**Background**

Small and medium workshops want a six-axis industrial robot arm to load machine tools, handle parts and lay adhesive. Hoses slung outside an arm snag on fixtures, so these users want them led through the forearm's roll axis and the wrist. We sell through dealers, who install the arm and repair it on site. We are a machine builder with our own machining shop. The only gears it can cut are spur gears, and its deburring tumbler is too small for the largest pieces.

**Goals**

- Carry 12 kg at a reach of 1420 mm, from the base axis to the wrist centre.
- Reach 230, 225, 230, 430, 430 and 630°/s on axes 1 to 6.
- Accelerate the payload at 2 g at full stretch.
- Accept tool moments of 22 N·m about axes 4 and 5, and 9.8 N·m about axis 6.
- Repeat a position within ±0.1 mm.
- Turn at least 300° at the base and 360° in forearm roll.
- Pass a hose bundle 25 mm across through forearm roll and wrist.
- Let a dealer change a wrist motor without opening the wrist's gears.

**Constraints**

- 3,000 arms a year; a middle-priced product, in which cost matters but accuracy comes first.
- Mass at most 160 kg.
- Floor mounting by four M16 anchors on a 250 mm square.
- Tool face to ISO 9409-1-50-4-M6.
- Our existing cabinet supplies 200 V three-phase motor power, 90 V brake current, 5 V for encoders and 24 V for the tool. Average draw is 1 kW.
- Bring eight tool wires and air at 0.5 MPa to the elbow.
- Joint positions must survive a power cut.
- IP54, against dust and coolant splashes.
- Wrist bearings must last 20,000 h at half speed with a 22 N·m tool.
- The three main axes need mechanical end stops.

# The design

**What the loads ask**

At 2 g the payload pulls with 12 × (9.81 + 19.62) = 353 N downward and 235 N sideways. I design for 360 and 240 N at the flange. The hard static case is full stretch, where every kilogram beyond the shoulder loads J2.

**Design decisions**

1. **Link lengths.** J2 stands 150 mm ahead of J1 and 450 mm up. The upper arm is 600 mm, the elbow rises 200 mm and the forearm is 640 mm. Reach is 150 + 600 + √(200² + 640²) = 1420 mm. With no rise, a 670 mm forearm would reach as far, but J3's motor would then stand across the hoses' way into J4. The rise puts J4 above J3.

2. **A one-sided upper arm.** A fork would put its second bearing where the J2 motor stands, on the joint's own axis. I bolt the arm to one side of an ear on the turret, with the motor on the other. J3 repeats this. The price is twist in the arm, which a mostly closed hollow section resists.

3. **Main drives: hollow or solid cycloidal reducers.** They combine a high ratio with bearings that carry the overturning moment, so no separate joint bearing is needed.
   - J1: 490 N·m rated, hollow for the cables. A 26:80 spur pair brings the ratio to 100. At 230°/s the motor turns at 3,840 of its 4,000 rpm.
   - J2: 500 N·m, 88:1. I estimate 489 N·m at full stretch, of which the payload is 12 × 9.81 × 1.37 = 161. The peak of 1,250 leaves 761 N·m for about 52 kg·m², which is 14.6 rad/s², or 2 g at the flange.
   - J3: 245 N·m, 108:1, against an estimated 181.

   Ten class 12.9 screws hold the carrier at J2, and ten at J3, by friction. At J2 that is 10 × 43 kN × 0.15 × 0.042 m = 2.7 kN·m, over twice the peak.

4. **Wrist motors in the forearm, beside the roll axis.** Coaxial shafts from the elbow would fill the passage that the hoses need. Motors at the wrist would use up J2's reserve: moving both 1.4 kg motors there adds 1.4 × 9.81 × (0.35 + 0.24) = 8.1 N·m at full stretch, and with the full tool moment J2 has only 1 to spare. So the forearm is a box beside the J4 axis, and the hoses run along the axis itself. A pipe through J4 and the tool flange both have a 29 mm bore.

5. **Hypoid gears at J4, J5 and J6.** They give 28:1, 32:1 and 11:1 in one stage and, at J4 and J5, leave the joint's centre free. We can't cut them, so they are bought as lapped pairs, as is J6's 20:40 bevel set. Our own spur pairs make up the ratios.

   | Axis | Ratio | Torque from 0.9 N·m at about 76% | Tool moment |
   |---|---|---|---|
   | J4 | 67 | 45 N·m | 22 |
   | J5 | 58 | 39 N·m | 22 |
   | J6 | 40 | 27 N·m | 9.8 |

   A shim under each ring gear sets its mesh. Crossed-roller bearings carry J4, J5 and J6, since one such bearing takes thrust and tilt in 13 to 16 mm of width.

6. **Pinions without end float.** Float in a pinion would appear as play at the tool. Each hypoid pinion runs in two preloaded 30202 taper bearings, whose outer rings a ring nut clamps with 9 kN against a peak thrust of about 4.

7. **Cables that twist, swing or wind.** At J1, 750 mm of loose cable twists by 170° each way, or 227° a metre. At J2 and J3 a sleeved loop swings beside the arm. At J4 twisting would need length along an axis already given to the hoses, so the wrist's wires wind like a clock spring round the pipe, between two acetal liners. The tool's wires and air end at two fittings on the elbow's motor guard.

8. **Stops that give way.** A spring pin stops J1, an M16 screw stops J2, and a capped lug stops J3, each within 1° past the controller's limit. Pin and screw yield in a crash and are renewed, which spares the castings.

9. **Brakes and memory.** Every motor has a brake, so the arm holds its pose with the drives off. Four 1.5 V cells behind a lid on the base keep the encoders' turn counts.

**How the pieces are made**

- Base in grey iron and turret in ductile iron, sand cast. They sit low, where mass costs no J2 torque.
- Upper arm and elbow housing in A356 aluminium, sand cast round cores. The arm's core hangs in three windows.
- Forearm and its cover, wrist castings, J4 cartridge and motor brackets in A356, gravity cast. At 3,000 a year metal moulds are worth having. All castings get draft, generally 1.5°, and milled faces get stock.
- Spindle, hub, cable tube and tool flange turned from C45, hardened and ground where seals run.
- Spur gears hobbed from 16MnCr5, case hardened and ground in the bore.
- Guards and cable brackets laser cut, and bent where needed. Gaskets die cut from 1 mm nitrile and squeezed to 0.8.
- Pieces too long for the tumbler have their rims broken on the mill.

**Order of assembly and service**

1. Bolt the cable tube and J1 reducer to the base, add the centre gear and its bearing, then lower the turret over them.
2. Bolt both reducers to the upper arm on the bench, offer it to the turret, and add the J2 motor. Add the elbow and J3 motor.
3. Fit the J4 seal, bearing, spindle, ring gear and forearm, then the partition and the cartridge.
4. Fit the forearm's shafts and motors. Build the wrist housing with its pinions on the bench, join it to the forearm, then add the head and the flange.
5. Thread and tie the harness, close the covers, grease, and set the axes by their zero marks.

For service, each wrist motor lifts out with its bracket. A lip seal on each drive shaft keeps the oil in the wrist, which stays shut.

**Check against the brief**

The model that follows doesn't yet have the thicker window edge in the upper arm, which holds up its release.

| Target | Verdict |
|---|---|
| 12 kg at 1420 mm | J3 met by estimate: 181 of 245 N·m. J2 not yet shown: I estimate 489 of 500 N·m with the load's centre at the tool face, and still less reserve with the full 22 N·m tool moment, which puts 12 kg 87 mm further out: J2 then holds 489 + 12 × 9.81 × 0.087 = 499. With J4's clamp ring and the elbow's clamp plate in steel it would hold 502. In aluminium they are 0.28 and 0.08 kg lighter, which takes off 9.81 × (0.28 × 0.80 + 0.08 × 0.75) = 2.8 N·m. The links must be weighed to show whether that is enough, and the supplier must confirm the 500 N·m, which I recalled. If J2 comes out over its rating, the links beyond it must be lightened |
| Speeds | Met, axis by axis and together. The hardest case is J6 with J5 at full speed in the adverse direction. Spur pairs of 19:40 teeth would then ask 6,520 rpm of J6's motor, which has 6,000, and hold J6 to about 560°/s. J5 and J6 share pairs of 21:38, with which the motor needs 6,520 × 0.86 = 5,600 rpm. The price is torque: 45 × 0.86 = 39 N·m at J5 and 27 at J6 |
| 2 g | Too close to call at J2. My estimate just reaches the 19.6 m/s² with the load's centre at the tool face, and also 87 mm further out: (1,250 − 499) / (52 + 12 × (1.457² − 1.37²)) × 1.457 = 19.9 m/s²; to be worked out again from the weighed links before release, and to be tested |
| Tool moments | Met: 45, 39 and 27 N·m rated |
| ±0.1 mm | To be tested |
| Base 300°, roll 360° | Met: 340° and 400° |
| 25 mm bundle | It fits the 29 mm bores; how far J5 may bend the hoses is to be tested |
| Motor change with wrist shut | Met |
| Mass 160 kg | Met: specified at 130 kg; my sum of the links is about 140, to be weighed |
| Anchors, tool face | Met: four 18 mm holes on a 250 mm square; four M6 on a 50 mm circle, with a 63 mm rim and a 31.5 mm bore |
| Cabinet supply | Voltages met: 200 V for motors, 90 V for brakes, 5 V for encoders and 24 V for the tool; 1 kW average to be tested |
| Tool wires and air at the elbow | Met: eight wires to an 8-pin socket, and a 6 mm hose for the 0.5 MPa |
| Positions kept | Met by the cells; change them with the controller on |
| IP54 | To be tested |
| Bearings 20,000 h | J5's pinion bearing: (18.5 / 1.96)^(10/3) million turns at 1,150 rpm is about 26,000 h. That leaves out preload and the head's own weight, and 8% more load would bring it down to 20,000 h, so both must be added to the sum before release. J5's joint bearing: (18 / 5.6)^(10/3) million turns at 36 rpm is over 22,000 h, even at 45 N·m on J5 and 31 on J6, which is above their rating. The others and the gears are to be tested |
| End stops | Fitted on all three; crash strength to be tested |
| Cost | Not costed; all parts must be priced at 3,000 arms a year before release |

**Weak spots**

- J2 has almost no continuous reserve. Anything bolted to the elbow's equipment pad comes off the payload. A larger reducer would not fit the 160 mm shoulder.
- When J1 and J2 brake together at peak, I estimate 56 MPa at the edge of the upper arm's lowest window, against a fatigue limit of 55. The back wall already thickens there from 7 to 16 mm. I don't accept this, since a crack there would drop the arm: the metal round the window must be thickened until the sum leaves the safety factor usual for cast aluminium, which so near J2 costs little torque. This needs a strain test.
- The J4 coil bends about as tightly as its cables allow, and the J3 loop more tightly than a full sleeve of its size should. Their life needs a trial.
- Motor pilots, bolt circles and shaft ends await the suppliers' drawings.

design.py (build123d, millimetres) builds the pieces and their assembly, and ends with product, the parts list, where each made piece names the folder of its shop programs. Its other words: bodies: what moves as one, the first standing still; joins: how the copies of a body hold; joints: a tree, each at 0 in the pose drawn; couples: gears, screws, belts and cables; order: each copy with the way it comes from, and how far; show: about six seconds of the product at work; stands: false if it is held, hung or bolted down; mounted: what a wall, door or bench holds; yearly: how many are made in a year; spec: the ratings, loads, sizes and flows of such a product; drives: what moves each axis; tools: tool points with their payload; harnesses: wires and cables with their ends, holds and runs, cut to length. Part 1 of 5:

FILE: design.py
"""Six-axis industrial robot arm, 12 kg payload and 1420 mm reach, with a hollow wrist."""
import math
from collections import defaultdict, namedtuple
from contextlib import contextmanager
from functools import cache, partial

from build123d import *


# ---------------------------------------------------------------- kinds of size
# An outline is a list of corners (u, v, radius), anticlockwise. A level is measured along a plane's normal.
Facing = namedtuple("Facing", "name corners top floor")
Pocket = namedtuple("Pocket", "name corners top floor")
Bore = namedtuple("Bore", "name at d top floor cored seat ramp", defaults=(0, False, False))  # a seat is H7 and has a lead-in; a ramp is a longer one, for an O-ring or a large seal
Groove = namedtuple("Groove", "name at d top floor")
Drilled = namedtuple("Drilled", "name at d top floor point", defaults=(140,))
Reamed = namedtuple("Reamed", "name at d top floor")
Tapped = namedtuple("Tapped", "name at d top floor")
Side = namedtuple("Side", "name plane way cuts")  # way: 1 if it looks along the plane's normal, -1 if against
Round = namedtuple("Round", "outside inside edge", defaults=((), 0.5))  # steps (diameter, length) from z = 0 up
Gear = namedtuple("Gear", "module teeth width hub hub_length bore")
Hypoid = namedtuple("Hypoid", "starts teeth pitch head offset inner outer")  # the pinion's left-hand thread and its diameter; the diameters of the ring's teeth
Sheet = namedtuple("Sheet", "thickness corners holes windows flanges", defaults=((), (), ()))
Flange = namedtuple("Flange", "edge angle length holes", defaults=((),))  # holes: along the edge, out from the bend, diameter
Motor = namedtuple("Motor", "side body pilot spigot circle screw flange stator brake cap shaft shoulder reach end_screw")
Reducer = namedtuple("Reducer", "flange case carrier length flange_from flange_to case_circle case_screw carrier_circle carrier_screw sleeve stem input_to")


def ring_of(count, diameter, start=0.0, centre=(0, 0)):
    return [polar(diameter / 2, start + 360 * k / count, centre) for k in range(count)]


def polar(radius, angle, centre=(0, 0)):
    return centre[0] + radius * math.cos(math.radians(angle)), centre[1] + radius * math.sin(math.radians(angle))


def grid(us, vs):
    return [(u, v) for u in us for v in vs]


def oblong(u0, u1, v0, v1, radius=0):
    return [(u0, v0, radius), (u1, v0, radius), (u1, v1, radius), (u0, v1, radius)]


def around(centre, width, height, radius=0):
    return oblong(centre[0] - width / 2, centre[0] + width / 2, centre[1] - height / 2, centre[1] + height / 2, radius)


def disc(d):
    return around((0, 0), d, d, d / 2)


def octagon(across, radius):
    return [(*at, radius) for at in ring_of(8, across / math.cos(math.pi / 8), 22.5)]


def about_u(lower):
    """An outline that is symmetric about the u axis, from its lower half."""
    return lower + [(u, -v, r) for u, v, r in reversed(lower)]


def about_v(right):
    """An outline that is symmetric about the v axis, from its right half."""
    return right + [(-u, v, r) for u, v, r in reversed(right)]


def inset(corners, by):
    """The outline moved inward all round."""
    out = []
    for before, (u, v, r), after in zip(corners[-1:] + corners[:-1], corners, corners[1:] + corners[:1]):
        a, b = Vector(u - before[0], v - before[1]).normalized(), Vector(after[0] - u, after[1] - v).normalized()
        reach = by / (1 + a.dot(b))
        out.append((u - (a.Y + b.Y) * reach, v + (a.X + b.X) * reach, r and max(r - by * math.copysign(1, a.cross(b).Z), 1)))
    return out


def sized(points, d):
    return [(*at, d) for at in points]


def tie_holes(bundle, places):
    """A pair of holes for each tie that straps a bundle to a flange."""
    return [(along + side * (bundle * math.tan(math.pi / 8) + TIE[1]) / 2, out, 5) for along, out in places for side in (-1, 1)]


def zero_mark(plane, way, at, level):
    """One of two dimples that stand in line across a joint when its axis is at zero, for mastering"""
    return Side("zero mark", plane, way, [Drilled("zero mark", [at], 2.5, level, level - way, 118)])


def drill_depth(cut):
    """How deep the drill's full diameter goes: past a thread or a reamed length."""
    return abs(cut.top - cut.floor) + (3 * PITCH[cut.d] if isinstance(cut, Tapped) else 1 if isinstance(cut, Reamed) else 0)


def grease_way(plane, way, at, mouth, end=None, d=5):
    """A way for grease, tapped for a nipple, drilled on to its end, and shut by a blanking screw"""
    port = Tapped("grease port", [at], 8, mouth, mouth - 13 * way)
    return Side("grease way", plane, way, [port] if end is None else [port, Drilled("grease port", [at], d, mouth - drill_depth(port) * way, end)])


def slanted(angle):
    """The plane through the x axis whose normal stands at this angle from +y toward +z."""
    return Plane(origin=(0, 0, 0), x_dir=(1, 0, 0), z_dir=(0, *polar(1, angle)))


# ---------------------------------------------------------------- axes and pose
SHOULDER = (150, 450)
UPPER_ARM, ELBOW_RISE, FOREARM, FLANGE_DROP = 600, 200, 640, 100
J1_POSE, J2_POSE, J3_POSE, J5_POSE = -90, -3.5, 5.5, 90
PLAN, FLANK, CROSS = Plane.XY, Plane.XZ, Plane.YZ  # levels on FLANK run outward, to the upper arm's side
AXIS = [(0, 0)]
FLOOR = Location()
ARM = Pos(SHOULDER[0], 0, SHOULDER[1]) * Rot(0, J2_POSE, 0)
ELBOW = ARM * Pos(0, 0, UPPER_ARM) * Rot(0, J3_POSE, 0) * Pos(0, 0, ELBOW_RISE)  # on J4, above J3
WRIST = ELBOW * Pos(FOREARM, 0, 0)
J3_ON_ARM, J3_ON_ELBOW = (0, UPPER_ARM), (0, -ELBOW_RISE)

# ---------------------------------------------------------------- shop standards
DRAFT, STOCK, LEAD_IN = 1.5, 3, 0.5
EDGE_BREAK = 0.3  # on the rims of cut faces that a hand meets; it is milled, and left out of the solids
RAMP, RAMP_ANGLE = 2.5, 30  # its mouth is 1.9 wider than the O-ring; ISO 3601-2 has 20 degrees
GASKET, GASKET_GAP = 1, 0.8  # free, and squeezed by 20%
SHIM = 0.5  # under each ring gear; picked in steps of 0.02 to set its mesh
NIP = 0.2  # a clamped bearing ring stands so far proud of its seat
PILOT_PLAY = 0.04  # comes off each spigot
RING_PLAY = 0.03  # F7, for an outer ring that slides into a blind seat and stands still under its load
DIAMOND_GRIP = 0.016  # p6 in H7, since its shank alone holds a diamond pin
DIAMOND_LAND, DIAMOND_PLAY = 1, 0.03  # a diamond pin's head only clocks: it takes up 0.08 each way between two centres at 6 across, and 0.055 at 4
KEY_GRIP, DOWEL_GRIP, RING_GRIP, CUP_GRIP, TUBE_GRIP, RUBBER_GRIP = 0.02, 0.01, 0.005, 0.03, 0.06, 0.3  # interference: P9, m6, k5, R6 for a drawn cup in aluminium, a tube or spring pin, and a seal's jacket
PITCH = {3: 0.5, 4: 0.7, 5: 0.8, 6: 1, 8: 1.25, 10: 1.5, 12: 1.75, 16: 2, 36: 1.5}
CLEAR = {3: 3.4, 4: 4.5, 5: 5.5, 6: 6.6, 8: 9, 10: 11, 16: 18}
SINK = {4: 8, 5: 10, 6: 11, 8: 15, 10: 18}
CAP_HEAD = {3: (5.5, 2.5), 4: (7, 3), 5: (8.5, 4), 6: (10, 5), 8: (13, 6), 10: (16, 8), 16: (24, 14)}  # ISO 4762: head, key
BUTTON_HEAD = {3: (5.7, 2), 4: (7.6, 2.5), 5: (9.5, 3), 6: (10.5, 4), 8: (14, 5), 10: (17.5, 6)}  # ISO 7380
KEYS = {8: (2, 1.2, 12), 9: (3, 1.8, 10), 14: (5, 3, 16), 15: (5, 3, 16), 19: (6, 3.5, 22)}  # DIN 6885, by shaft: width, depth in the shaft, length
LONG_KEY = 18  # in the J6 cross shaft, which carries 30 N m at peak
HARD_WASHERS = {8: (8.4, 16, 1.6), 10: (10.5, 20, 2)}  # ISO 7089, 300 HV
TIE, WAIST_BUNDLE, SLEEVE, WRIST_BUNDLE = (4.4, 1.2), 18, 38, 8  # a cable tie's strap; and the bundles as they are gripped: in the base, on the upper arm, and to the wrist
STOP_PIN, STOP_SOCKET = (20, 45), 26  # ISO 8752 spring pin; like the stop screw, it gives in a crash and is then renewed

# ---------------------------------------------------------------- bought drives
# Frame sizes and ratings are recalled; pilots, bolt circles and shaft ends are assumed, and await the suppliers' drawings
LARGE_MOTOR = Motor(130, 128, 110, 5, 145, 8, 15, 112, 46, 37, 19, 10, 40, 6)
MEDIUM_MOTOR = Motor(90, 88, 80, 4, 100, 6, 10, 98, 36, 28, 14, 6, 30, 5)
SMALL_MOTOR = Motor(58, 54, 40, 3, 63, 4, 8, 58, 18, 26, 9, 12, 24, 3)  # inside the forearm
SEALED_MOTOR = SMALL_MOTOR._replace(brake=26, shoulder=18, reach=35)  # J4's, which stands in the open
J2_REDUCER = Reducer(159, 134, 118, 68, 33, 53, 147, 6, 84, 10, 32, 22, 60)
J3_REDUCER = Reducer(133, 112, 96, 62, 35, 48, 123, 5, 62, 8, 24, 16, 54)
CARRIER_SCREWS = 10  # class 12.9 at 43 and 25 kN: friction alone holds 2700 N m at J2 and 1160 at J3
CARRIER_SINK = {10: 22, 8: 17}  # their seats under the motor's face, by thread: the heads clear its spigot by 5 at J2 and 3.4 at J3
J1_CASE, J1_PILOT, J1_CARRIER, J1_SLEEVE = 222, 182, 176, 90
BALL_609, BALL_6801, BALL_6812 = (9, 24, 7), (12, 21, 5), (60, 78, 10)  # bore, outside, width
TAPER, CONE_WIDTH, CUP_WIDTH, CUP_SHOULDER = (15, 35, 11.75), 11, 10, 31  # 30202: C 18.5 kN, C0 14.6 kN
SHAFT_NUT = (25, 5)  # KM2
CONE_PROUD, CUP_PROUD = TAPER[2] - CUP_WIDTH, TAPER[2] - CONE_WIDTH
LONG_SPACER, SHORT_SPACER = 23.5, 10  # between the cones of a pair
CIRCLIPS = {24: (25.2, 1.2), 26: (27, 1.2)}  # by bore: groove, thickness
CIRCLIP_LUG, SNAP_RING_WIDTH = 4.4, 1.75  # 24 is to DIN 472; 26 is an SB ring without lugs, which clears the J4 pinion's journal by 1.75
# A ring nut clamps the cups of each hypoid pinion on their shoulder with 9 kN at 50 N m, over twice the peak thrust. It passes over the shaft nut and clears the cage by 1.5.
CUP_THREAD, CUP_NUT_LENGTH, CUP_NUT_NOSE = 36, 12, (34, 2.5)  # M36x1.5, its core drilled 35.05 to pass the cups
CUP_NUT = Round([CUP_NUT_NOSE, (CUP_THREAD, CUP_NUT_LENGTH - 2 * CUP_NUT_NOSE[1]), CUP_NUT_NOSE], [(CUP_SHOULDER, 3), (28, CUP_NUT_LENGTH - 3)], 0.3)
CUP_NUT_SIDES = [Side("spanner end", PLAN, 1, [Pocket("spanner slots", around((0, 0), *size, 2.5), CUP_NUT_LENGTH, CUP_NUT_LENGTH - 2.2) for size in ((44, 5), (5, 44))])]
NEEDLE_BEARING = (20, 26, 12)  # HK2012
J4_BEARING, J5_BEARING, WRIST_BEARING = (80, 120, 16), (60, 90, 13), (50, 80, 13)  # crossed rollers; the last is J6's
TUBE_SEAL, MOTOR_SEAL, J2_SEAL, J3_SEAL, SHAFT_SEAL = (55, 70, 8), (24, 40, 7), (32, 47, 7), (24, 35, 7), (12, 22, 5)
NOSE_SEAL, PARTITION_SEAL, J5_SEAL, WRIST_SEAL, HEAD_SEAL = (95, 110, 8), (55, 63, 5), (68, 76, 4), (63, 72, 4), (35, 42, 4)
MOTOR_RING, SMALL_MOTOR_RING, CARRIER_RING, PORT_RING = (LARGE_MOTOR.pilot - 4, 2), (SEALED_MOTOR.pilot - 4, 2), (42, 2), (10, 2)  # O-rings by bore and cord
FACE_GLAND = 1.6


def circlip_groove(at, bore, seat, way):
    """The groove of a circlip that lies on the level of a seat, toward the mouth of its bore."""
    d, thickness = CIRCLIPS[bore]
    return Groove("circlip groove", at, d, seat + way * (thickness + 0.1), seat)


def cup_seat(at, top, cups, shoulder):
    """The seat of a pinion's cups, and in its mouth the thread of their nut."""
    return [Bore("bearing seat", at, TAPER[1], top, shoulder, 0, True), Tapped("nut thread", at, CUP_THREAD, top, cups + math.copysign(0.2, top - cups))]


# ---------------------------------------------------------------- gears
J1_PINION = Gear(2, 26, 18, 32, 12, 19)
J1_WHEEL = Gear(2, 80, 14, 66, 6, 57)
J4_MOTOR_GEAR = Gear(1, 30, 10, 15, 7, 9)
J4_WHEEL = Gear(1, 72, 10, 25, 7, 15)
SMALL_PINION = Gear(0.8, 21, 10, 12.5, 7, 8)
SMALL_WHEEL = Gear(0.8, 38, 10, 15, 7, 9)
BACKLASH = 0.06  # of the module, off each tooth
J1_RATIO, J2_RATIO, J3_RATIO = 32.54, 88, 108
J4_HYPOID, J5_HYPOID, J6_HYPOID = Hypoid(2, 56, 4.1, 19, 28, 114, 140), Hypoid(1, 32, 4.45, 15, 19, 68, 86), Hypoid(4, 44, 5.1, 15, 19, 68, 86)
MESH_DEPTH, TIP_ROOM, FLANK_ANGLE, FLANK_PLAY = 2.2, 0.3, 22.5, 0.08
BEVEL_MODULE, BEVEL_TEETH, BEVEL_FACE = 1.75, (20, 40), 8
# At 45 N m the J5 pinion thrusts with 2 kN, and its front 30202 bears 4 kN in all: 5.2 at peak, against 14.6 static.
# With a 22 N m tool at half speed that gives 26000 h. The cross shaft's bearings take 3.6 kN at peak.
# The J5 bearing (C 18 kN, C0 24.3 kN) carries both meshes, the head and the payload: 5.6 kN at 45 N m on J5 and 31 on J6, which gives 22000 h at half speed, and 11.3 at peak.

# ---------------------------------------------------------------- base
FOOT, FOOT_TOP, BASE_TOP, BASE_WALL, BASE_CEILING = 283 / 2, 22, 217, 8, 199
ANCHORS = grid((-125, 125), (-125, 125))
FOOT_OUTLINE = about_v([(FOOT, -FOOT, 14), (FOOT, -88, 16), (125, -62, 24), (125, 62, 24), (FOOT, 88, 16), (FOOT, FOOT, 14)])
BASE_OUTLINE = about_v([(100, -140, 12), (100, -72, 24), (120, -38, 70), (120, 120, 119)])
SOCKET_FACE, SOCKET_WINDOW = 132, oblong(-74, 74, 42, 188, 10)
SOCKET_SCREWS = grid((-82, 82), (38, 114, 190))
CARRIER_SEAT, TUBE_SEAT = BASE_TOP - 4, BASE_TOP - 11
J1_CARRIER_SCREWS, TUBE_SCREWS = ring_of(9, 140, 90), ring_of(4, 80, 45)
TUBE_FLANGE, TUBE_RING = 92, (60, 3.5)  # its O-ring lies in 3 mm between flange and carrier
BUSH_SKIRT, BUSH_COLLAR, COLLAR_PLAY = (51, 7), (62, 3), (1, 0.2)  # diameter, length: the tube bush's collar is caught between the base and the tube's flange
J1_DOWEL, J1_STOP_PIN, STOP_BOSS_FOOT = [polar(70, 110)], [(0, 124)], 183
J1_OUTLET, J1_OUTLET_LEVEL = [(-56, 0)], 206.5  # under the reducer, so that new grease drives the old one through it
EARTH_BOLT, EARTH_FACE = [(-104, 56)], 104
BASE_EARTH = [(-62, -84)]  # a bare seat in the ceiling
FLOOR_RECESS, FLOOR_OUTLINE = 6, [(u, max(v, -134), r) for u, v, r in inset(BASE_OUTLINE, -0.5)]
FLOOR_SCREWS = grid((-60, 60), [-129]) + grid((-96, 96), [-90]) + ring_of(6, 233)[:4]
FOOT_TOOLING, RIB_THREADS = grid((-129, 129), (-96, 96)), grid([0], (60, 160))
BASE_SIDES = [
    Side("underside", PLAN, -1, [
        Facing("foot", oblong(-143, 143, -143, 143), -STOCK, 0),
        Drilled("tooling recesses", FOOT_TOOLING, 16, -STOCK, 6, 118),
        Drilled("tooling holes", FOOT_TOOLING, CLEAR[5], -STOCK, FOOT_TOP + 1),
        Drilled("anchor holes", ANCHORS, CLEAR[16], 0, FOOT_TOP + 2),
        Pocket("floor plate seat", inset(FLOOR_OUTLINE, -1), 0, FLOOR_RECESS),
        Tapped("floor plate screws", FLOOR_SCREWS, 4, FLOOR_RECESS, FLOOR_RECESS + 9),
        Bore("carrier and earth screw seats", J1_CARRIER_SCREWS + BASE_EARTH, 20, BASE_CEILING - 2, BASE_CEILING + 2),
        Tapped("earth screw", BASE_EARTH, 5, BASE_CEILING + 2, BASE_CEILING + 11)]),
    Side("top", PLAN, 1, [
        Facing("deck", oblong(-120, 120, -140, 144), BASE_TOP + STOCK, BASE_TOP),
        Bore("carrier seat", AXIS, J1_CARRIER, BASE_TOP, CARRIER_SEAT, 50, True),
        Bore("tube seat", AXIS, TUBE_FLANGE, CARRIER_SEAT, TUBE_SEAT, 50, True),
        Bore("bush recess", AXIS, BUSH_COLLAR[0] + COLLAR_PLAY[0], TUBE_SEAT, TUBE_SEAT - BUSH_COLLAR[1] - COLLAR_PLAY[1], 50),
        Drilled("carrier screws", J1_CARRIER_SCREWS, CLEAR[10], CARRIER_SEAT, BASE_CEILING),
        Reamed("carrier dowel", J1_DOWEL, 6, CARRIER_SEAT, CARRIER_SEAT - 8),
        Tapped("tube screws", TUBE_SCREWS, 4, TUBE_SEAT, TUBE_SEAT - 12),
        Bore("stop pin socket", J1_STOP_PIN, STOP_PIN[0], BASE_TOP, BASE_TOP - STOP_SOCKET, 0, True),
        Bore("outlet O-ring recess", J1_OUTLET, PORT_RING[0] + 2 * PORT_RING[1], CARRIER_SEAT, CARRIER_SEAT - FACE_GLAND),
        Drilled("grease outlet", J1_OUTLET, 6, CARRIER_SEAT - FACE_GLAND, J1_OUTLET_LEVEL - 3),
        Bore("anchor seats", ANCHORS, 34, FOOT_TOP + 1, FOOT_TOP - 2)]),  # for ISO 7089 washers, M16
    grease_way(CROSS, -1, (0, J1_OUTLET_LEVEL), -115, J1_OUTLET[0][0], 6), zero_mark(CROSS, 1, (0, 210), 114.5),
    Side("socket face", FLANK, 1, [
        Pocket("plate seat", oblong(-112, 112, 26, 230, 11), SOCKET_FACE + 2, SOCKET_FACE),
        *[Pocket("earth face", around((way * (EARTH_FACE + 12), 58), 24, 60, 11), 119, 88) for way in (1, -1)],
        Tapped("plate screws", SOCKET_SCREWS, 5, SOCKET_FACE, SOCKET_FACE - 18)]),
    Side("rib", FLANK, -1, [Tapped("rib threads", RIB_THREADS, 8, -FOOT, -100)]),
    *[Side("earth boss", CROSS, way, [Tapped("earth bolt", EARTH_BOLT, 8, way * EARTH_FACE, way * (EARTH_FACE - 20))]) for way in (1, -1)]]
FLOOR_PLATE = Sheet(2, FLOOR_OUTLINE, sized(FLOOR_SCREWS, CLEAR[4]) + [(0, 90, 3)])  # with a weep hole
FLOOR_GASKET = Sheet(GASKET, FLOOR_OUTLINE, sized(FLOOR_SCREWS, 4.2), [inset(FLOOR_OUTLINE, BASE_WALL + 1)])
CABLE_TUBE = Round([(TUBE_FLANGE - PILOT_PLAY, 4), (TUBE_RING[0], 2.5), (TUBE_SEAL[0], 133.5)], [(48, 140)], 0.8)
CABLE_TUBE_SIDES = [Side("flange", PLAN, -1, [Drilled("screws", TUBE_SCREWS, CLEAR[4], 0, 6)])]
TUBE_BUSH = Round([BUSH_SKIRT, BUSH_COLLAR, (CABLE_TUBE.inside[0][0] + 0.1, 15)], [(42, 25)], 1.2)  # keeps the cables off the edges of the tube and the casting
SOCKETS = {"Power socket": ((-20, 120), 103), "Signal socket": ((-30, 60), 83)}  # sizes 16 B and 10 B, each 57 wide over its levers: place, and screw pitch along it
SOCKET_PITCH, SOCKET_CUTOUT = 32, (17, 35)  # across; and the cut-out, so much shorter than the screw pitch and so wide
SOCKET_FIXINGS = [(u + du * pitch / 2, v + dv * SOCKET_PITCH / 2) for (u, v), pitch in SOCKETS.values() for du, dv in grid((-1, 1), (-1, 1))]
BATTERY_BOX, BATTERY_CUTOUT, BATTERY_PITCH = (0, 170), (114, 32), 128
BATTERY_FIXINGS = grid((-BATTERY_PITCH / 2, BATTERY_PITCH / 2), [BATTERY_BOX[1]])
BOARD_AT, BOARD_SIZE, BOARD_HOLES, BOARD_LIFT = (51, 110), (40, 72, 1.6), grid((-15, 15), (-31, 31)), 8
BOARD_FIXINGS = [(BOARD_AT[0] + u, BOARD_AT[1] + v) for u, v in BOARD_HOLES]
BASE_TIE, BASE_TIE_HOLES, AIR_INLET, BULKHEAD_HOLE = (44, 60), [(12, 0), (26, 0)], (64, 58), 12.5
BASE_TIE_SCREWS = [(BASE_TIE[0] - u, BASE_TIE[1]) for u, _ in BASE_TIE_HOLES]
EARTH_BAR, EARTH_BAR_SIZE, EARTH_BAR_HOLES, EARTH_WAYS, EARTH_PITCH = (-22, 90), (98, 9, 10), grid((-43, 43), [0]), 10, 7  # the plate is left bare under it
EARTH_BAR_SCREWS, EARTH_LUG = [(EARTH_BAR[0] + u, EARTH_BAR[1]) for u, _ in EARTH_BAR_HOLES], (8, 12, 6)  # the lug is a socket's own earth terminal
SOCKET_PLATE_OUTLINE = oblong(-90, 90, 29, 205, 8)
SOCKET_PLATE = Sheet(12, SOCKET_PLATE_OUTLINE, [(*AIR_INLET, BULKHEAD_HOLE)], [*(around(at, pitch - SOCKET_CUTOUT[0], SOCKET_CUTOUT[1], 2) for at, pitch in SOCKETS.values()), around(BATTERY_BOX, *BATTERY_CUTOUT, 2)])
PLATE_THREAD = 7  # blind, so that no thread passes the gaskets
SOCKET_PLATE_SIDES = [
    Side("outside", PLAN, 1, [Drilled("screws", SOCKET_SCREWS, CLEAR[5], SOCKET_PLATE.thickness, -1),
                              Tapped("outer threads", SOCKET_FIXINGS + BATTERY_FIXINGS, 4, SOCKET_PLATE.thickness, SOCKET_PLATE.thickness - PLATE_THREAD)]),
    Side("inside", PLAN, -1, [Tapped("inner threads", at, d, 0, PLATE_THREAD) for at, d in ((BASE_TIE_SCREWS + EARTH_BAR_SCREWS, 5), (BOARD_FIXINGS, 3))])]
PANEL_GASKET = Sheet(GASKET, [(-77, 38, 4), (18, 38, 4), (18, 97, 3), (38, 97, 4), (38, 149, 3), (71, 149, 4), (71, 191, 4), (-77, 191, 4)], sized(SOCKET_FIXINGS + BATTERY_FIXINGS, 4.2), SOCKET_PLATE.windows)
SOCKET_GASKET = Sheet(GASKET, SOCKET_PLATE_OUTLINE, sized(SOCKET_SCREWS, CLEAR[5]), [SOCKET_WINDOW])
BASE_TIES = grid([11], (115, 129))
BASE_BRACKET = Sheet(3, [(0, -11, 0), (34, -11, 3), (34, 11, 3), (0, 11, 0)], sized(BASE_TIE_HOLES, CLEAR[5]), (), [Flange(3, 90, 137, tie_holes(WAIST_BUNDLE, BASE_TIES))])

# ---------------------------------------------------------------- turret
TURRET_SEAT, TURRET_DECK, TURRET_RADIUS, MOTOR_PAD, HUMP_TOP = 262, 318, 124, 335, 358
TURRET_PARTING, J1_LUG_END = TURRET_SEAT - STOCK, 228
J1_MOTOR = (0, J1_PINION.module * (J1_PINION.teeth + J1_WHEEL.teeth) / 2)
PAD_END = J1_MOTOR[1] + LARGE_MOTOR.side / 2
MOTOR_GLAND = MOTOR_PAD - LARGE_MOTOR.spigot - FACE_GLAND  # the O-ring lies under the spigot's end
J1_WHEEL_LEVEL = MOTOR_PAD - LARGE_MOTOR.reach + 2
J1_BEARING_LEVEL = J1_WHEEL_LEVEL + J1_WHEEL.width + J1_WHEEL.hub_length
J1_SEAL_LEVEL = J1_BEARING_LEVEL + BALL_6812[2] + 2
J1_CASE_SCREWS = [polar(102, 9 + 18 * k) for k in range(17) if k not in (3, 4, 5, 6, 12)]
J1_CASE_SCREW_SEAT, J1_WHEEL_SCREWS = 313, ring_of(6, 77)
TAIL, TAIL_TOP, EYE = oblong(-149, -80, -48, 48, 10), 301, [(-124, 26)]
HUMP = [(-74, -80, 26), (50, -80, 14), (50, 40, 10), (-74, 40, 14)]
EAR_IN, EAR_OUT = 15, 62
EAR_OUTLINE = [(30, TURRET_PARTING, 0), (122, TURRET_PARTING, 0), (128, 283, 6), (159, 283, 8), (230, 385, 40), (228, 530, 52), (72, 530, 52), (68, 385, 60)]
J2_RANGE, J2_OVERRUN, J2_STOP_RADIUS, J2_STOP_ANGLE, STOP_SCREW = (-90, 160), 0.6, 89, 203, (16, 80)
STOP_BLOCK, STOP_BLOCK_TOP = [(62, -2, 2), (98, -2, 2), (95, 6, 6), (66, 35, 4), (52, 35, 2)], 82  # two on the ear: out from J2, and back from the face that the stop screw meets
# It is slung by both eyes with J2 at -45, J3 at 85 and the other axes at 0: its centre of mass then lies about 30 below the line between them.
EAR_TOP, EAR_EYE, EAR_EYE_SEAT = 530, [(126, -31)], 573
RIM_BOSS, RIM_BOSS_FACE = Plane(origin=(0, 0, 0), x_dir=(*polar(1, -24), 0), z_dir=(*polar(1, 246), 0)), 129
GUARD_FACE, GUARD_THICK, GUARD_SCREWS = 70, 2.5, [(-13, -39), (30, -39)]
GUARD_STAY, STAY_SEAT, STAY = [(-35, SHOULDER[1])], 74, (6.4, 14, 30)
GUARD_FOOT = HUMP_TOP + 2 * GUARD_THICK
LOOP_TIE, LOOP_TIE_HOLES = (-46, -79), [(14, 0), (28, 0)]
LOOP_TIE_SCREWS = [(LOOP_TIE[0], LOOP_TIE[1] + u) for u, _ in LOOP_TIE_HOLES]
J1_GREASE, J1_DRAIN, J1_DRAIN_SEAT = [(-58, 8)], [(0, 294)], 3 - PAD_END  # the inlet, and the drain of the spur gears' chamber
# The motor's own lip seal closes that chamber. Outlet and drain stay open during greasing and a short run after it, so that no pressure is left on the seals.
STANDPIPE_SEAT, STANDPIPE_FOOT, STANDPIPE_TOP, WAIST_BUSH = 60, 347, 422, (54, 12)  # it lifts the harness's upper clamp, which lengthens what J1 twists
STANDPIPE = Round([(STANDPIPE_SEAT + TUBE_GRIP, STANDPIPE_TOP - STANDPIPE_FOOT)], [(WAIST_BUSH[0], STANDPIPE_TOP - STANDPIPE_FOOT)], 0.8)
CHAMBER_ROOF = J1_BEARING_LEVEL + 8


def at_j2_stops(corners):
    """An outline at each of the two faces that stop J2."""
    outlines = []
    for limit, way in zip(J2_RANGE, (1, -1)):
        angle = J2_STOP_ANGLE - limit + way * J2_OVERRUN
        outlines.append([(*polar(back + STOP_SCREW[0] / 2, angle + 90 * way, polar(out, angle, SHOULDER)), r) for out, back, r in corners][::way])
    return outlines


def carrier_screws(reducer, centre=(0, 0)):
    return ring_of(CARRIER_SCREWS, reducer.carrier_circle, 0, centre)


def carrier_dowel(reducer, centre=(0, 0)):
    return [polar(reducer.carrier / 2 - 7, 270, centre)]


def ear_sides(centre, motor, reducer, seal, inner, outer, pad, face, high=7):
    """Both faces of an ear: the motor and the input seal on one, the reducer's carrier on the other."""
    screws, seat = carrier_screws(reducer, centre), inner + CARRIER_SINK[reducer.carrier_screw]
    return ([Pocket("motor face", pad, inner - 7, inner),
             Bore("motor pilot", [centre], motor.pilot, inner, inner + 6, 0, True),
             Bore("seal seat", [centre], seal[1], inner + 6, inner + 18 + seal[2], 0, True),
             Bore("input way", [centre], seal[0] + 4, inner + 18 + seal[2], outer),
             Bore("carrier screw seats", screws, HARD_WASHERS[reducer.carrier_screw][1] + 1, inner + 6, seat),
             Drilled("carrier screws", screws, CLEAR[reducer.carrier_screw], seat, outer),
             Tapped("motor screws", ring_of(4, motor.circle, 45, centre), motor.screw, inner, inner + 18)],
            [Bore("reducer face", [centre], face, outer + high, outer),
             Bore("carrier seat", [centre], reducer.carrier, outer, outer - 3, 0, True),
             Bore("O-ring recess", [centre], CARRIER_RING[0] + 2 * CARRIER_RING[1], outer - 3, outer - 3 - FACE_GLAND),
             Reamed("carrier dowel", carrier_dowel(reducer, centre), 6, outer - 3, outer - 11)])


J2_MOTOR_CUTS, J2_CARRIER_CUTS = ear_sides(SHOULDER, LARGE_MOTOR, J2_REDUCER, J2_SEAL, EAR_IN, EAR_OUT, oblong(56, 250, 382, 545, 11), J2_REDUCER.case + 4, STOP_BLOCK_TOP + 1 - EAR_OUT)
TURRET_SIDES = [
    Side("underside", PLAN, -1, [
        Bore("case face", AXIS, J1_CASE + 3, TURRET_PARTING, TURRET_SEAT, 170),
        Bore("case pilot", AXIS, J1_PILOT, TURRET_SEAT, 282, 160, True, True),
        Bore("gear chamber", AXIS, 170, 282, J1_BEARING_LEVEL, 50),
        Bore("bearing seat", AXIS, BALL_6812[1] + RING_PLAY, J1_BEARING_LEVEL, J1_BEARING_LEVEL + BALL_6812[2], 50, True),
        Bore("seal seat", AXIS, TUBE_SEAL[1], J1_BEARING_LEVEL + BALL_6812[2], J1_SEAL_LEVEL + TUBE_SEAL[2], 50, True),
        Pocket("gate face", oblong(-30, 30, PAD_END - 40, PAD_END + 16, 11), TURRET_PARTING - 8, TURRET_SEAT),
        Drilled("case screws", J1_CASE_SCREWS, CLEAR[8], TURRET_SEAT, J1_CASE_SCREW_SEAT + 1)]),
    Side("top", PLAN, 1, [
        Pocket("guard seat", oblong(-84, 54, -90, 48, 11), HUMP_TOP + STOCK, HUMP_TOP),
        Pocket("motor pad", around(J1_MOTOR, 150, 132, 11), MOTOR_PAD + STOCK, MOTOR_PAD),
        Bore("standpipe seat", AXIS, STANDPIPE_SEAT, HUMP_TOP, STANDPIPE_FOOT, 50, True),
        Bore("tube way", AXIS, 57, STANDPIPE_FOOT, J1_SEAL_LEVEL + TUBE_SEAL[2] - 1, 50),
        Bore("motor pilot", [J1_MOTOR], LARGE_MOTOR.pilot, MOTOR_PAD, MOTOR_GLAND, 0, True),
        Bore("pinion chamber", [J1_MOTOR], 62, MOTOR_GLAND, 286),
        Bore("case screw seats", J1_CASE_SCREWS, SINK[8], MOTOR_PAD + STOCK, J1_CASE_SCREW_SEAT),
        Tapped("motor screws", ring_of(4, LARGE_MOTOR.circle, 45, J1_MOTOR), 8, MOTOR_PAD, MOTOR_PAD - 12),
        Tapped("guard and bracket screws", GUARD_SCREWS + LOOP_TIE_SCREWS, 5, HUMP_TOP, HUMP_TOP - 10),
        Tapped("grease plug", J1_GREASE, 8, HUMP_TOP, HUMP_TOP - 12),
        Drilled("grease way", J1_GREASE, 5, HUMP_TOP - 12, J1_BEARING_LEVEL - 1),
        Bore("eye seat", EYE, 32, TURRET_DECK + STOCK, TURRET_DECK - 1),
        Tapped("eye", EYE, 10, TURRET_DECK - 1, TURRET_DECK - 21),
        Bore("ear eye seat", EAR_EYE, 34, EAR_EYE_SEAT + STOCK, EAR_EYE_SEAT),
        Tapped("ear eye", EAR_EYE, 10, EAR_EYE_SEAT, EAR_EYE_SEAT - 19)]),
    Side("motor side", FLANK, -1, J2_MOTOR_CUTS + [
        Pocket("stay seat", oblong(STAY_SEAT - 24, STAY_SEAT, SHOULDER[1] - 16, SHOULDER[1] + 16, 8.5), EAR_IN, 45),
        Bore("drain seat", J1_DRAIN, 18, -PAD_END - 1, J1_DRAIN_SEAT),
        Tapped("drain plug", J1_DRAIN, 8, J1_DRAIN_SEAT, J1_DRAIN_SEAT + 12),
        Drilled("drain way", J1_DRAIN, 5, J1_DRAIN_SEAT + 12, J1_DRAIN_SEAT + 33)]),
    Side("arm side", FLANK, 1, J2_CARRIER_CUTS + [*[Pocket("stop face", corners, STOP_BLOCK_TOP + 1, EAR_OUT + 6) for corners in at_j2_stops(oblong(56, 108, -14, 0, 5.5))],
                                                  Pocket("slot in the tab", around((-25, 251), 11, 4.4, 2.2), 122, 117)]),
    Side("ear's back", CROSS, -1, [Tapped("guard stay", GUARD_STAY, 6, STAY_SEAT, STAY_SEAT + 10)]),
    Side("rim boss", RIM_BOSS, 1, [Tapped("rim thread", [(0, 275)], 10, RIM_BOSS_FACE, RIM_BOSS_FACE - 14)]),
    grease_way(PLAN, 1, (SHOULDER[0], 13 - EAR_OUT), EAR_TOP, SHOULDER[1] + J2_SEAL[0] / 2),
    zero_mark(FLANK, 1, (0, 246), 122.6), zero_mark(CROSS, 1, (8 - EAR_OUT, SHOULDER[1]), 229)]
J1_WHEEL_BLANK = Round([(J1_WHEEL.module * (J1_WHEEL.teeth + 2), J1_WHEEL.width), (J1_WHEEL.hub, J1_WHEEL.hub_length), (BALL_6812[0], BALL_6812[2])], [(66, 4), (J1_WHEEL.bore, 26)])
J1_WHEEL_SIDES = [Side("web", PLAN, -1, [Drilled("screws", J1_WHEEL_SCREWS, CLEAR[5], 0, J1_WHEEL.width + 1)])]
TURRET_GUARD = Sheet(GUARD_THICK, [(-20, GUARD_FOOT, 0), (37, GUARD_FOOT, 0), (39, 366, 0), (39, 488, 0), (37, 492, 0), (-57, 492, 0), (-86, 426, 0), (-86, 364, 0), (-77, 364, 0), (-77, 422, 3), (-39, 422, 4), (-20, 396, 4)], (), (),
                     [Flange(0, -90, 36, [(u + 20, GUARD_FACE - GUARD_THICK + v, CLEAR[5]) for u, v in GUARD_SCREWS]),
                      Flange(2, -90, 42, [(z - 366, GUARD_FACE - GUARD_THICK + y, CLEAR[6] + 1) for y, z in GUARD_STAY]), Flange(4, -58, 28), Flange(6, -90, 40)])
GUARD_FLAP = Sheet(GASKET, [(-84, 364, 2), (-64, 364, 2), (-61, 388, 10), (-47, 400, 4), (-45, 414, 0), (-43, 400, 4), (-31, 388, 10), (-28, 364, 2), (-10, 364, 2), (-10, 432, 2), (-80, 432, 2), (-84, 424, 2)])
LOOP_TIES = grid([15], (10, 22))
LOOP_BRACKET = Sheet(3, [(0, -15, 0), (36, -15, 3), (36, 15, 3), (0, 15, 0)], sized(LOOP_TIE_HOLES, CLEAR[5]), (), [Flange(3, -30, 30, tie_holes(SLEEVE, LOOP_TIES))])

# ---------------------------------------------------------------- upper arm
ARM_SEAT, ARM_PARTING, TROUGH_FLOOR, ARM_CREST = 112, 128, 150, 192


def arm_outline(shoulder, waist, elbow):
    """The arm seen from the side, by its three half widths."""
    return about_v([(shoulder, -shoulder, shoulder - 1), (shoulder, 55, 250), (waist, 190, 300), (waist, 470, 400), (elbow, 578, 150), (elbow, UPPER_ARM + elbow, elbow - 1)])


ARM_FRONT = [(ARM_PARTING, arm_outline(82, 55, 71)), (156, arm_outline(69, 51, 63)), (ARM_CREST + 2, arm_outline(46, 39, 45))]
ARM_BACK = [(ARM_PARTING, arm_outline(82, 55, 71)), (120, arm_outline(79, 51, 68)), (114, arm_outline(72, 43, 61))]
TROUGH = about_v([(70, -95, 5), (59, 10, 200), (42, 125, 40), (21, 176, 20), (21, 522, 20), (40, 545, 30), (47, 605, 60), (60, 690, 5)])
ARM_RUNOUT = [(-level, v, r) for level, v, r in ((100, -100, 0), (100, 700, 0), (155, 700, 0), (155, 632, 4), (182, 604, 30), (189, 552, 20), (196, 536, 0),
                                                 (196, 148, 0), (184, 120, 180), (175, 45, 200), (163, -4, 40), (155, -22, 4), (155, -100, 0))]  # how the two ribs fall away
ARM_ROOM = about_v([(45, 82, 12), (45, 470, 200), (50, 534, 12)])
ARM_ROOM_PROFILE = [(-level, v, r) for level, v, r in ((130, 70, 0), (130, 110, 100), (121, 185, 100), (121, 540, 0), (143, 540, 0), (143, 70, 0))]  # the back wall thickens toward the shoulder
SHOULDER_BOSS, SHOULDER_FILLET = 160, 4  # the reducer's seat, and the fillet at its foot
CORE_WINDOWS = [[(-45, 60, 15), (0, 79, 45), (45, 60, 15), (37, 112, 24), (-37, 112, 24)], oblong(-16, 16, 300, 370, 14), oblong(-17, 17, 468, 530, 14)]
J2_STOP, J3_STOP = [polar(J2_STOP_RADIUS, J2_STOP_ANGLE)], [polar(88, 270, J3_ON_ARM)]
# The stop screw stands free for 32 between its lug and the ear's blocks. In a crash it bends at 9 to 11 kN, takes 220 J over 17 degrees while the brake takes 210, and is renewed.
STOP_LUG, STOP_LUG_FOOT, STOP_LUG_TOP, STOP_LUG_HOLE = [(-40, -70, 6), (-50, 40, 6), (-76, 40, 6), (-95, -4, 20), (-103, -58, 19)], ARM_SEAT + 2, TROUGH_FLOOR, [polar(86, 187)]
STOP_LUG_PAD = [(-61, -57, 10), (-61, 26, 4), (-72, 26, 6), (-95, -4, 20), (-102.5, -56, 19)]
ARM_DRAINS = grid((-24, 24), [98]) + grid([0], (335, 478))
J3_LUG, J3_LUG_END, STOP_CAP_WALL, STOP_CAP_RIM = around(J3_STOP[0], 28, 21, 4), 82, 4, 102  # the outline at the cap's rim
ARM_EARTH = [(27, 128)]
ARM_PLUGS, PLUG_SEAT = [(-39, -4), (39, -4), J3_ON_ARM], TROUGH_FLOOR - 2  # grease leaves here; it goes in through the ears, on the reducers' other side
ARM_COVER_SCREWS, ARM_SPARE_THREADS = grid((-29, 29), (190, 508)), grid((-29, 29), (209, 492))
ARM_TIES, ARM_TIE_SLANTS = [146, 172, 236, 462, 513], [0, 0, 0, 0, 14]
J2_CASE_SCREWS, J3_CASE_SCREWS = ring_of(16, J2_REDUCER.case_circle, 11.25), ring_of(16, J3_REDUCER.case_circle, 11.25, J3_ON_ARM)
ARM_SIDES = [
    Side("reducer side", FLANK, -1, [
        Bore("shoulder face", AXIS, J2_REDUCER.flange + 1.5, ARM_SEAT - STOCK, ARM_SEAT, 120),
        Bore("elbow face", [J3_ON_ARM], 144, ARM_SEAT - STOCK, ARM_SEAT, 100),
        Bore("shoulder pilot", AXIS, J2_REDUCER.case, ARM_SEAT, 129, 120, True, True),
        Bore("elbow pilot", [J3_ON_ARM], J3_REDUCER.case, ARM_SEAT, 129, 100, True, True),
        Tapped("shoulder screws", J2_CASE_SCREWS, 6, ARM_SEAT, ARM_SEAT + 12),
        Tapped("elbow screws", J3_CASE_SCREWS, 5, ARM_SEAT, ARM_SEAT + 13),
        Drilled("drains", ARM_DRAINS, CLEAR[5], ARM_SEAT + 2, ARM_SEAT + 21),
        Tapped("stop cap screw", J3_STOP, 5, J3_LUG_END, J3_LUG_END + 10)]),
    Side("cover side", FLANK, 1, [
        Facing("crests", oblong(-50, 50, 60, 640), ARM_CREST + STOCK, ARM_CREST),
        Tapped("cover screws", ARM_COVER_SCREWS + ARM_SPARE_THREADS, 6, ARM_CREST, ARM_CREST - 12),
        Bore("plug seats", ARM_PLUGS, 24, TROUGH_FLOOR + 2, PLUG_SEAT),
        Bore("earth seat", ARM_EARTH, 14, TROUGH_FLOOR + 4, TROUGH_FLOOR - 0.5),
        Tapped("earth screw", ARM_EARTH, 5, TROUGH_FLOOR - 0.5, TROUGH_FLOOR - 9),
        Bore("spare stop seat", STOP_LUG_HOLE, 16, STOP_LUG_TOP + STOCK, STOP_LUG_TOP),
        Tapped("spare stop", STOP_LUG_HOLE, 8, STOP_LUG_TOP, STOP_LUG_TOP - 12),
        Tapped("grease plugs", ARM_PLUGS, 8, PLUG_SEAT, PLUG_SEAT - 15),
        Bore("stop seat", J2_STOP, 27, STOP_LUG_TOP + STOCK, STOP_LUG_TOP),
        Tapped("shoulder stop", J2_STOP, STOP_SCREW[0], STOP_LUG_TOP, STOP_LUG_FOOT - 5)]),
    zero_mark(CROSS, 1, (-ARM_PARTING + 3, 0), 81.2), zero_mark(CROSS, -1, (-ARM_PARTING + 3, UPPER_ARM), -70.2)]
ARM_COVER = Sheet(2, [(-36, 118, 4), (36, 118, 4), (36, 526, 10), (26, 556, 4), (-44, 539, 4), (-36, 512, 10)],
                  sized(ARM_COVER_SCREWS + ARM_SPARE_THREADS, CLEAR[6]) + sized([polar(way * (SLEEVE + TIE[1]) / 2, slant, (0, v)) for v, slant in zip(ARM_TIES, ARM_TIE_SLANTS) for way in (-1, 1)], 5)
                  + sized(grid((-30, -21, 21, 30), [128]) + [(-36, 532), (-28, 534), (12, 544), (21, 546)], 3))

# ---------------------------------------------------------------- elbow housing, about the J4 axis
ELBOW_BACK, ELBOW_CREASE, ELBOW_NOSE, ELBOW_PARTING, ELBOW_PAD = 72, 137, 185, 33, 101
ELBOW_EAR_IN, ELBOW_EAR_OUT = 30, 67
ELBOW_SECTION = [(-33, 97, 4), (-103, 37, 6), (-103, -29, 6), (-66, -82, 6), (-33, -102, 4), (35, -98, 30), (99, -40, 30), (99, 40, 30), (33, 95, 20)]
NOSE_SECTION = [(-33, 74, 4), (-76, 29, 6), (-76, -23, 6), (-56, -56, 6), (-33, -72, 4), (28, -70, 26), (72, -29, 26), (72, 29, 26), (28, 72, 20)]
ELBOW_EAR = [(-68, -268, 67), (40, -268, 60), (125, -178, 24), (125, -150, 50), (158, -78, 20), (158, -56, 4), (76, -56, 4), (76, -106, 16), (44, -106, 14), (26, -132, 14), (-68, -132, 67)]
# A haunch on the motor's side spreads the neck's load over the housing's floor: the peaks of J3 and J1 together give 40 MPa, against a fatigue limit of 55
ELBOW_HAUNCH = [(ELBOW_PARTING, [(36, -122, 8), (86, -200, 14), (118, -170, 20), (141, -100, 6), (100, -90, 6), (46, -108, 8)]),
                (-24, [(84, -99, 4), (92, -104, 8), (122, -104, 8), (132, -94, 3), (108, -88, 6), (87, -93, 4)])]
DRIVE_SLANT, ENTRY_SLANT = -35, 215
DRIVE, ENTRY = slanted(DRIVE_SLANT), slanted(ENTRY_SLANT)
J4_PINION = (120, -J4_HYPOID.offset)  # on the drive plane
J4_MOTOR = (J4_PINION[0], J4_PINION[1] + (J4_MOTOR_GEAR.teeth + J4_WHEEL.teeth) / 2)

CARTRIDGE_SEAT, CARTRIDGE_FLANGE, J4_MOTOR_FACE, CARTRIDGE_TOP = 112, 122, 134, 167
J4_GEAR_LEVEL, NEEDLE_LEVEL = J4_MOTOR_FACE - SEALED_MOTOR.reach, 76
J4_MOTOR_GLAND, J4_MOTOR_SCREWS = J4_MOTOR_FACE - SEALED_MOTOR.spigot - FACE_GLAND, ring_of(4, SEALED_MOTOR.circle, 45, J4_MOTOR)
J4_PINION_BEARING = J4_GEAR_LEVEL + J4_WHEEL.width + J4_WHEEL.hub_length
J4_NUT = J4_PINION_BEARING + 2 * CONE_WIDTH + SHORT_SPACER
SEALING_CAP, CAP_SEAT = (37, 7), CARTRIDGE_TOP - 7.5
DRIVE_PAD = [(75, -74, 22), (165, -74, 22), (165, 12, 30), (146, 54, 14), (94, 54, 14), (75, 12, 30)]
CARTRIDGE_SCREWS, CARTRIDGE_DOWELS = [(87, -62), (153, -62), (82, 2), (158, 2)], [(100, -68), (140, -68)]
J4_BEARING_LEVEL, PARTITION_SEAT, J4_CHAMBER, CABLE_ROOM = 156, 104, 146, 166
NOSE_SEAL_SEAT = ELBOW_NOSE - 2  # the seal goes in from the back, ahead of the bearing, and is pressed square on this shoulder
J4_CLAMP_SCREWS, PARTITION_SCREWS, J4_SCREWS = ring_of(12, 132, 15), ring_of(6, 156, 30), ring_of(8, 68, 22.5)
ELBOW_COVER_SCREWS = [(-32, 85), (-91, 32), (-91, -24), (-30, -89), (32, -86), (86, -34), (86, 34), (31, 85)]
ENTRY_FACE, ENTRY_HOLE, ENTRY_SCREWS = 99, (88, 0), [(82, 24), (94, -22)]
ENTRY_LEVEL, ENTRY_WAY = ENTRY_FACE + GASKET_GAP, around((ENTRY_HOLE[0], -3), 22, 28, 10.5)  # a slot, in which the wires turn into the coil
PAD_THREADS, J4_GREASE, J4_DRAIN = grid((86, 120), (-18, 18)), [(122, 0)], [(153.5, -32)]
STOP_PAD_SCREW, J3_SPARE_STOP = [polar(86, 32, J3_ON_ELBOW)], [polar(86, 16, J3_ON_ELBOW)]  # threads for a block that shortens the range
STOP_PAD, STOP_PAD_TOP = [(*polar(radius, 23.5 + angle, J3_ON_ELBOW), 11) for radius, angle in ((77, -18.5), (100.5, -14), (100.5, 14), (77, 18.5))], 98  # its two ends stop J3
CLAMP_PLATE_SCREWS = [(104, -146), (116, -134)]
GUARD_POSTS = [polar(56, angle, J3_ON_ELBOW) for angle in (90, 180, 270)]
J3_MOTOR_CUTS, J3_CARRIER_CUTS = ear_sides(J3_ON_ELBOW, MEDIUM_MOTOR, J3_REDUCER, J3_SEAL, ELBOW_EAR_IN, ELBOW_EAR_OUT, around(J3_ON_ELBOW, 134, 134, 60), 142)
ELBOW_SIDES = [
    Side("arm side", FLANK, 1, J3_CARRIER_CUTS + [
        Pocket("plate seat", [(92, -158, 7), (108, -158, 1), (108, -215, 7), (150, -215, 7), (150, -122, 7), (92, -122, 7)], ELBOW_EAR_OUT + 7, ELBOW_EAR_OUT),
        Bore("pad screw seat", STOP_PAD_SCREW, 18, STOP_PAD_TOP + 1, STOP_PAD_TOP - 1),
        Tapped("pad screw", STOP_PAD_SCREW, 10, STOP_PAD_TOP - 1, STOP_PAD_TOP - 20),
        Tapped("spare stop", J3_SPARE_STOP, 8, STOP_PAD_TOP, STOP_PAD_TOP - 14),
        Tapped("plate screws", CLAMP_PLATE_SCREWS, 6, ELBOW_EAR_OUT, ELBOW_EAR_OUT - 12)]),
    Side("motor side", FLANK, -1, J3_MOTOR_CUTS + [Tapped("guard posts", GUARD_POSTS, 6, ELBOW_EAR_IN, ELBOW_EAR_IN + 12)]),
    Side("nose", CROSS, 1, [Facing("nose", oblong(-82, 82, -82, 82), ELBOW_NOSE + 6, ELBOW_NOSE)]),
    Side("back", CROSS, -1, [
        Pocket("cover face", oblong(-116, 116, -104, 120, 11), ELBOW_BACK - 17, ELBOW_BACK),
        Bore("cable room", AXIS, CABLE_ROOM, ELBOW_BACK, PARTITION_SEAT, 136, True),
        Bore("gear chamber", AXIS, J4_CHAMBER, PARTITION_SEAT, J4_BEARING_LEVEL + NIP, 94),
        Bore("bearing seat", AXIS, J4_BEARING[1], J4_BEARING_LEVEL + NIP, J4_BEARING_LEVEL + J4_BEARING[2], 94, True),
        Bore("seal seat", AXIS, NOSE_SEAL[1], J4_BEARING_LEVEL + J4_BEARING[2], NOSE_SEAL_SEAT, 94, True, True),
        Bore("spindle way", AXIS, NOSE_SEAL[1] - 6, NOSE_SEAL_SEAT, ELBOW_NOSE + 1, 94),
        Tapped("clamp ring screws", J4_CLAMP_SCREWS, 5, J4_BEARING_LEVEL + NIP, J4_BEARING_LEVEL + 13.5),
        Tapped("partition screws", PARTITION_SCREWS, 4, PARTITION_SEAT, PARTITION_SEAT + 9),
        Tapped("cover screws", ELBOW_COVER_SCREWS, 5, ELBOW_BACK, ELBOW_BACK + 10)]),
    Side("top", PLAN, 1, [
        Facing("equipment pad", oblong(70, 138, -40, 40), ELBOW_PAD + 6, ELBOW_PAD),
        Tapped("equipment threads", PAD_THREADS, 6, ELBOW_PAD, ELBOW_PAD - 12),
        Tapped("grease plug", J4_GREASE, 8, ELBOW_PAD, ELBOW_PAD - 12),
        Drilled("grease way", J4_GREASE, 5, ELBOW_PAD - 12, J4_CHAMBER / 2 - 1)]),
    Side("drive pad", DRIVE, 1, [
        Facing("cartridge face", oblong(70, 172, -82, 60), CARTRIDGE_SEAT + 4, CARTRIDGE_SEAT),
        Bore("wheel chamber", [J4_PINION], 78, CARTRIDGE_SEAT, J4_GEAR_LEVEL - 5),
        Bore("motor gear chamber", [J4_MOTOR], 38, CARTRIDGE_SEAT, J4_GEAR_LEVEL - 5),
        Bore("needle bearing seat", [J4_PINION], NEEDLE_BEARING[1] - CUP_GRIP, J4_GEAR_LEVEL - 5, NEEDLE_LEVEL, 0, True),
        circlip_groove([J4_PINION], NEEDLE_BEARING[1], NEEDLE_LEVEL + NEEDLE_BEARING[2], 1),
        Bore("pinion way", [J4_PINION], 22, NEEDLE_LEVEL, 56),
        Tapped("cartridge screws", CARTRIDGE_SCREWS, 5, CARTRIDGE_SEAT, CARTRIDGE_SEAT - 12),
        Reamed("dowels", CARTRIDGE_DOWELS, 4, CARTRIDGE_SEAT, CARTRIDGE_SEAT - 6)]),
    Side("cable entry", ENTRY, 1, [
        Pocket("plate seat", oblong(62, 107, -31, 42, 7), ENTRY_FACE + 8, ENTRY_FACE),
        Pocket("cable way", ENTRY_WAY, ENTRY_FACE, 78),
        Tapped("plate screws", ENTRY_SCREWS, 4, ENTRY_FACE, ENTRY_FACE - 8)]),
    grease_way(PLAN, 1, (0, 9 - ELBOW_EAR_OUT), -132.5, J3_SEAL[0] / 2 - ELBOW_RISE),
    zero_mark(CROSS, -1, (5 - ELBOW_EAR_OUT, -ELBOW_RISE), -67.2), zero_mark(PLAN, 1, (ELBOW_NOSE - 3, 0), 76)]
CARTRIDGE_SIDES = [
    Side("inner face", PLAN, -1, [
        Facing("joint face", oblong(72, 168, -77, 58), CARTRIDGE_SEAT - 2, CARTRIDGE_SEAT),
        Reamed("dowels", CARTRIDGE_DOWELS, 4, CARTRIDGE_SEAT, CARTRIDGE_FLANGE + 1),
        Drilled("screws", CARTRIDGE_SCREWS, CLEAR[5], CARTRIDGE_SEAT, CARTRIDGE_FLANGE + 2)]),
    Side("outer face", PLAN, 1, [
        Bore("boss end", [J4_PINION], 52, CARTRIDGE_TOP + 2, CARTRIDGE_TOP),
        Pocket("motor face", around((J4_MOTOR[0], J4_MOTOR[1] + 6.5), 80, 72, 7), CARTRIDGE_TOP + 2, J4_MOTOR_FACE),
        Bore("motor pilot", [J4_MOTOR], SEALED_MOTOR.pilot, J4_MOTOR_FACE, J4_MOTOR_GLAND, 0, True),
        Bore("motor gear way", [J4_MOTOR], 33, J4_MOTOR_GLAND, CARTRIDGE_SEAT - 1),
        Tapped("motor screws", J4_MOTOR_SCREWS, SEALED_MOTOR.screw, J4_MOTOR_FACE, J4_MOTOR_FACE - 10),
        Bore("cap seat", [J4_PINION], SEALING_CAP[0], CARTRIDGE_TOP, CAP_SEAT, 0, True),
        *cup_seat([J4_PINION], CAP_SEAT, J4_NUT - CONE_PROUD, J4_PINION_BEARING + CONE_PROUD),
        Bore("hub way", [J4_PINION], CUP_SHOULDER, J4_PINION_BEARING + CONE_PROUD, CARTRIDGE_SEAT - 1),
        Bore("screw seats", CARTRIDGE_SCREWS, SINK[5], CARTRIDGE_FLANGE + 3, CARTRIDGE_FLANGE - 1),
        Bore("drain seat", J4_DRAIN, 16, CARTRIDGE_FLANGE + 3, CARTRIDGE_FLANGE - 1),
        Tapped("drain plug", J4_DRAIN, 8, CARTRIDGE_FLANGE - 1, CARTRIDGE_SEAT - 3)])]
FOREARM_ROOT = 191
J4_SPINDLE_FROM, J4_GEAR_FACE = 95, J4_PINION[0] + J4_HYPOID.head / 2 - MESH_DEPTH
J4_SPINDLE = Round([(PARTITION_SEAL[0], 61 + NIP), (J4_BEARING[0], J4_BEARING[2] - NIP), (NOSE_SEAL[0], 14), (120, 5), (PARTITION_SEAL[0] - PILOT_PLAY, 4)], [(50, 100)], 0.8)
J4_DOWEL = [polar(34, 90)]
PIPE, PIPE_FROM, PIPE_TO, PIPE_SCREW, V_RING = (32, 29), 66, 305, [(203, 0)], (40, 7.5)  # the tool's hoses run through it and the flange
J4_PIPE = Round([(PIPE[0], PIPE_TO - PIPE_FROM)], [(PIPE[1], PIPE_TO - PIPE_FROM)], 0.4)
J4_PIPE_SIDES = [Side("flank", CROSS, 1, [Drilled("screw hole", [(0, PIPE_SCREW[0][0] - PIPE_FROM)], 6.1, PIPE[0] / 2, PIPE[1] / 2 - 2)])]
J4_SPINDLE_SIDES = [Side("flange", PLAN, 1, [Drilled("screws", J4_SCREWS, CLEAR[6], 96, 60), Reamed("dowel", J4_DOWEL, 6, 96, 88)]), zero_mark(FLANK, -1, (0, 93.5), -60)]
PARTITION = Round([(CABLE_ROOM - 0.2, 4), (70, 4)], [(57, 2), (PARTITION_SEAL[1], 6)])
PARTITION_SIDES = [Side("rim", PLAN, 1, [Drilled("screws", PARTITION_SCREWS, CLEAR[4], 4, -1)])]
PARTITION_GASKET = Sheet(GASKET, disc(CABLE_ROOM - 1), sized(PARTITION_SCREWS, 4.2) + [(0, 0, J4_CHAMBER)])
J4_SHIM = Sheet(SHIM, disc(95), sized(J4_SCREWS, CLEAR[6]) + [(0, 0, PARTITION_SEAL[0] + 0.5)])
J4_CLAMP_RING = Sheet(8, disc(144), [(0, 0, 108)])
J4_CLAMP_RING_SIDES = [Side("face", PLAN, 1, [Drilled("screws", J4_CLAMP_SCREWS, CLEAR[5], J4_CLAMP_RING.thickness, -1)])]
ELBOW_COVER_OUTLINE = [(-33, 94, 10), (-100, 36, 10), (-100, -28, 10), (-64, -80, 10), (-33, -99, 10), (35, -96, 24), (96, -39, 24), (96, 39, 24), (33, 93, 18)]
ELBOW_COVER = Sheet(3, ELBOW_COVER_OUTLINE, sized(ELBOW_COVER_SCREWS, CLEAR[5]) + [(0, 0, PIPE[0] + 2)])
ELBOW_GASKET = Sheet(GASKET, ELBOW_COVER_OUTLINE, sized(ELBOW_COVER_SCREWS, CLEAR[5]) + [(0, 0, CABLE_ROOM)])
ENTRY_PLATE = Sheet(3, [(73, -29, 4), (105, -29, 6), (105, 24, 6), (98, 33, 4), (73, 33, 4)], sized(ENTRY_SCREWS, CLEAR[4]) + [(*ENTRY_HOLE, 18)])
ENTRY_GASKET = Sheet(GASKET, ENTRY_PLATE.corners, sized(ENTRY_SCREWS, 4.2), [ENTRY_WAY])
# Two like liners, face to face between partition and cover, make a flat case in which the wrist's wires wind in one plane
COIL_DEPTH, COIL_GAP, LINER_WALL, LINER_BORE, LINER_RADIUS = PARTITION_SEAT - PARTITION.outside[0][1] - ELBOW_BACK, 11, 2, 54, CABLE_ROOM / 2 - 0.5
COIL_LEVEL, LINER_TURN = ELBOW_BACK - GASKET_GAP + COIL_DEPTH / 2, ENTRY_SLANT + 10
LINER_RIMS, LINER_GRIP = [(15, 90), (180, 270)], (20, 44)  # by angle from the entry: the other liner's rims fill the gaps, and a rib pinches the coil's outer end on the first
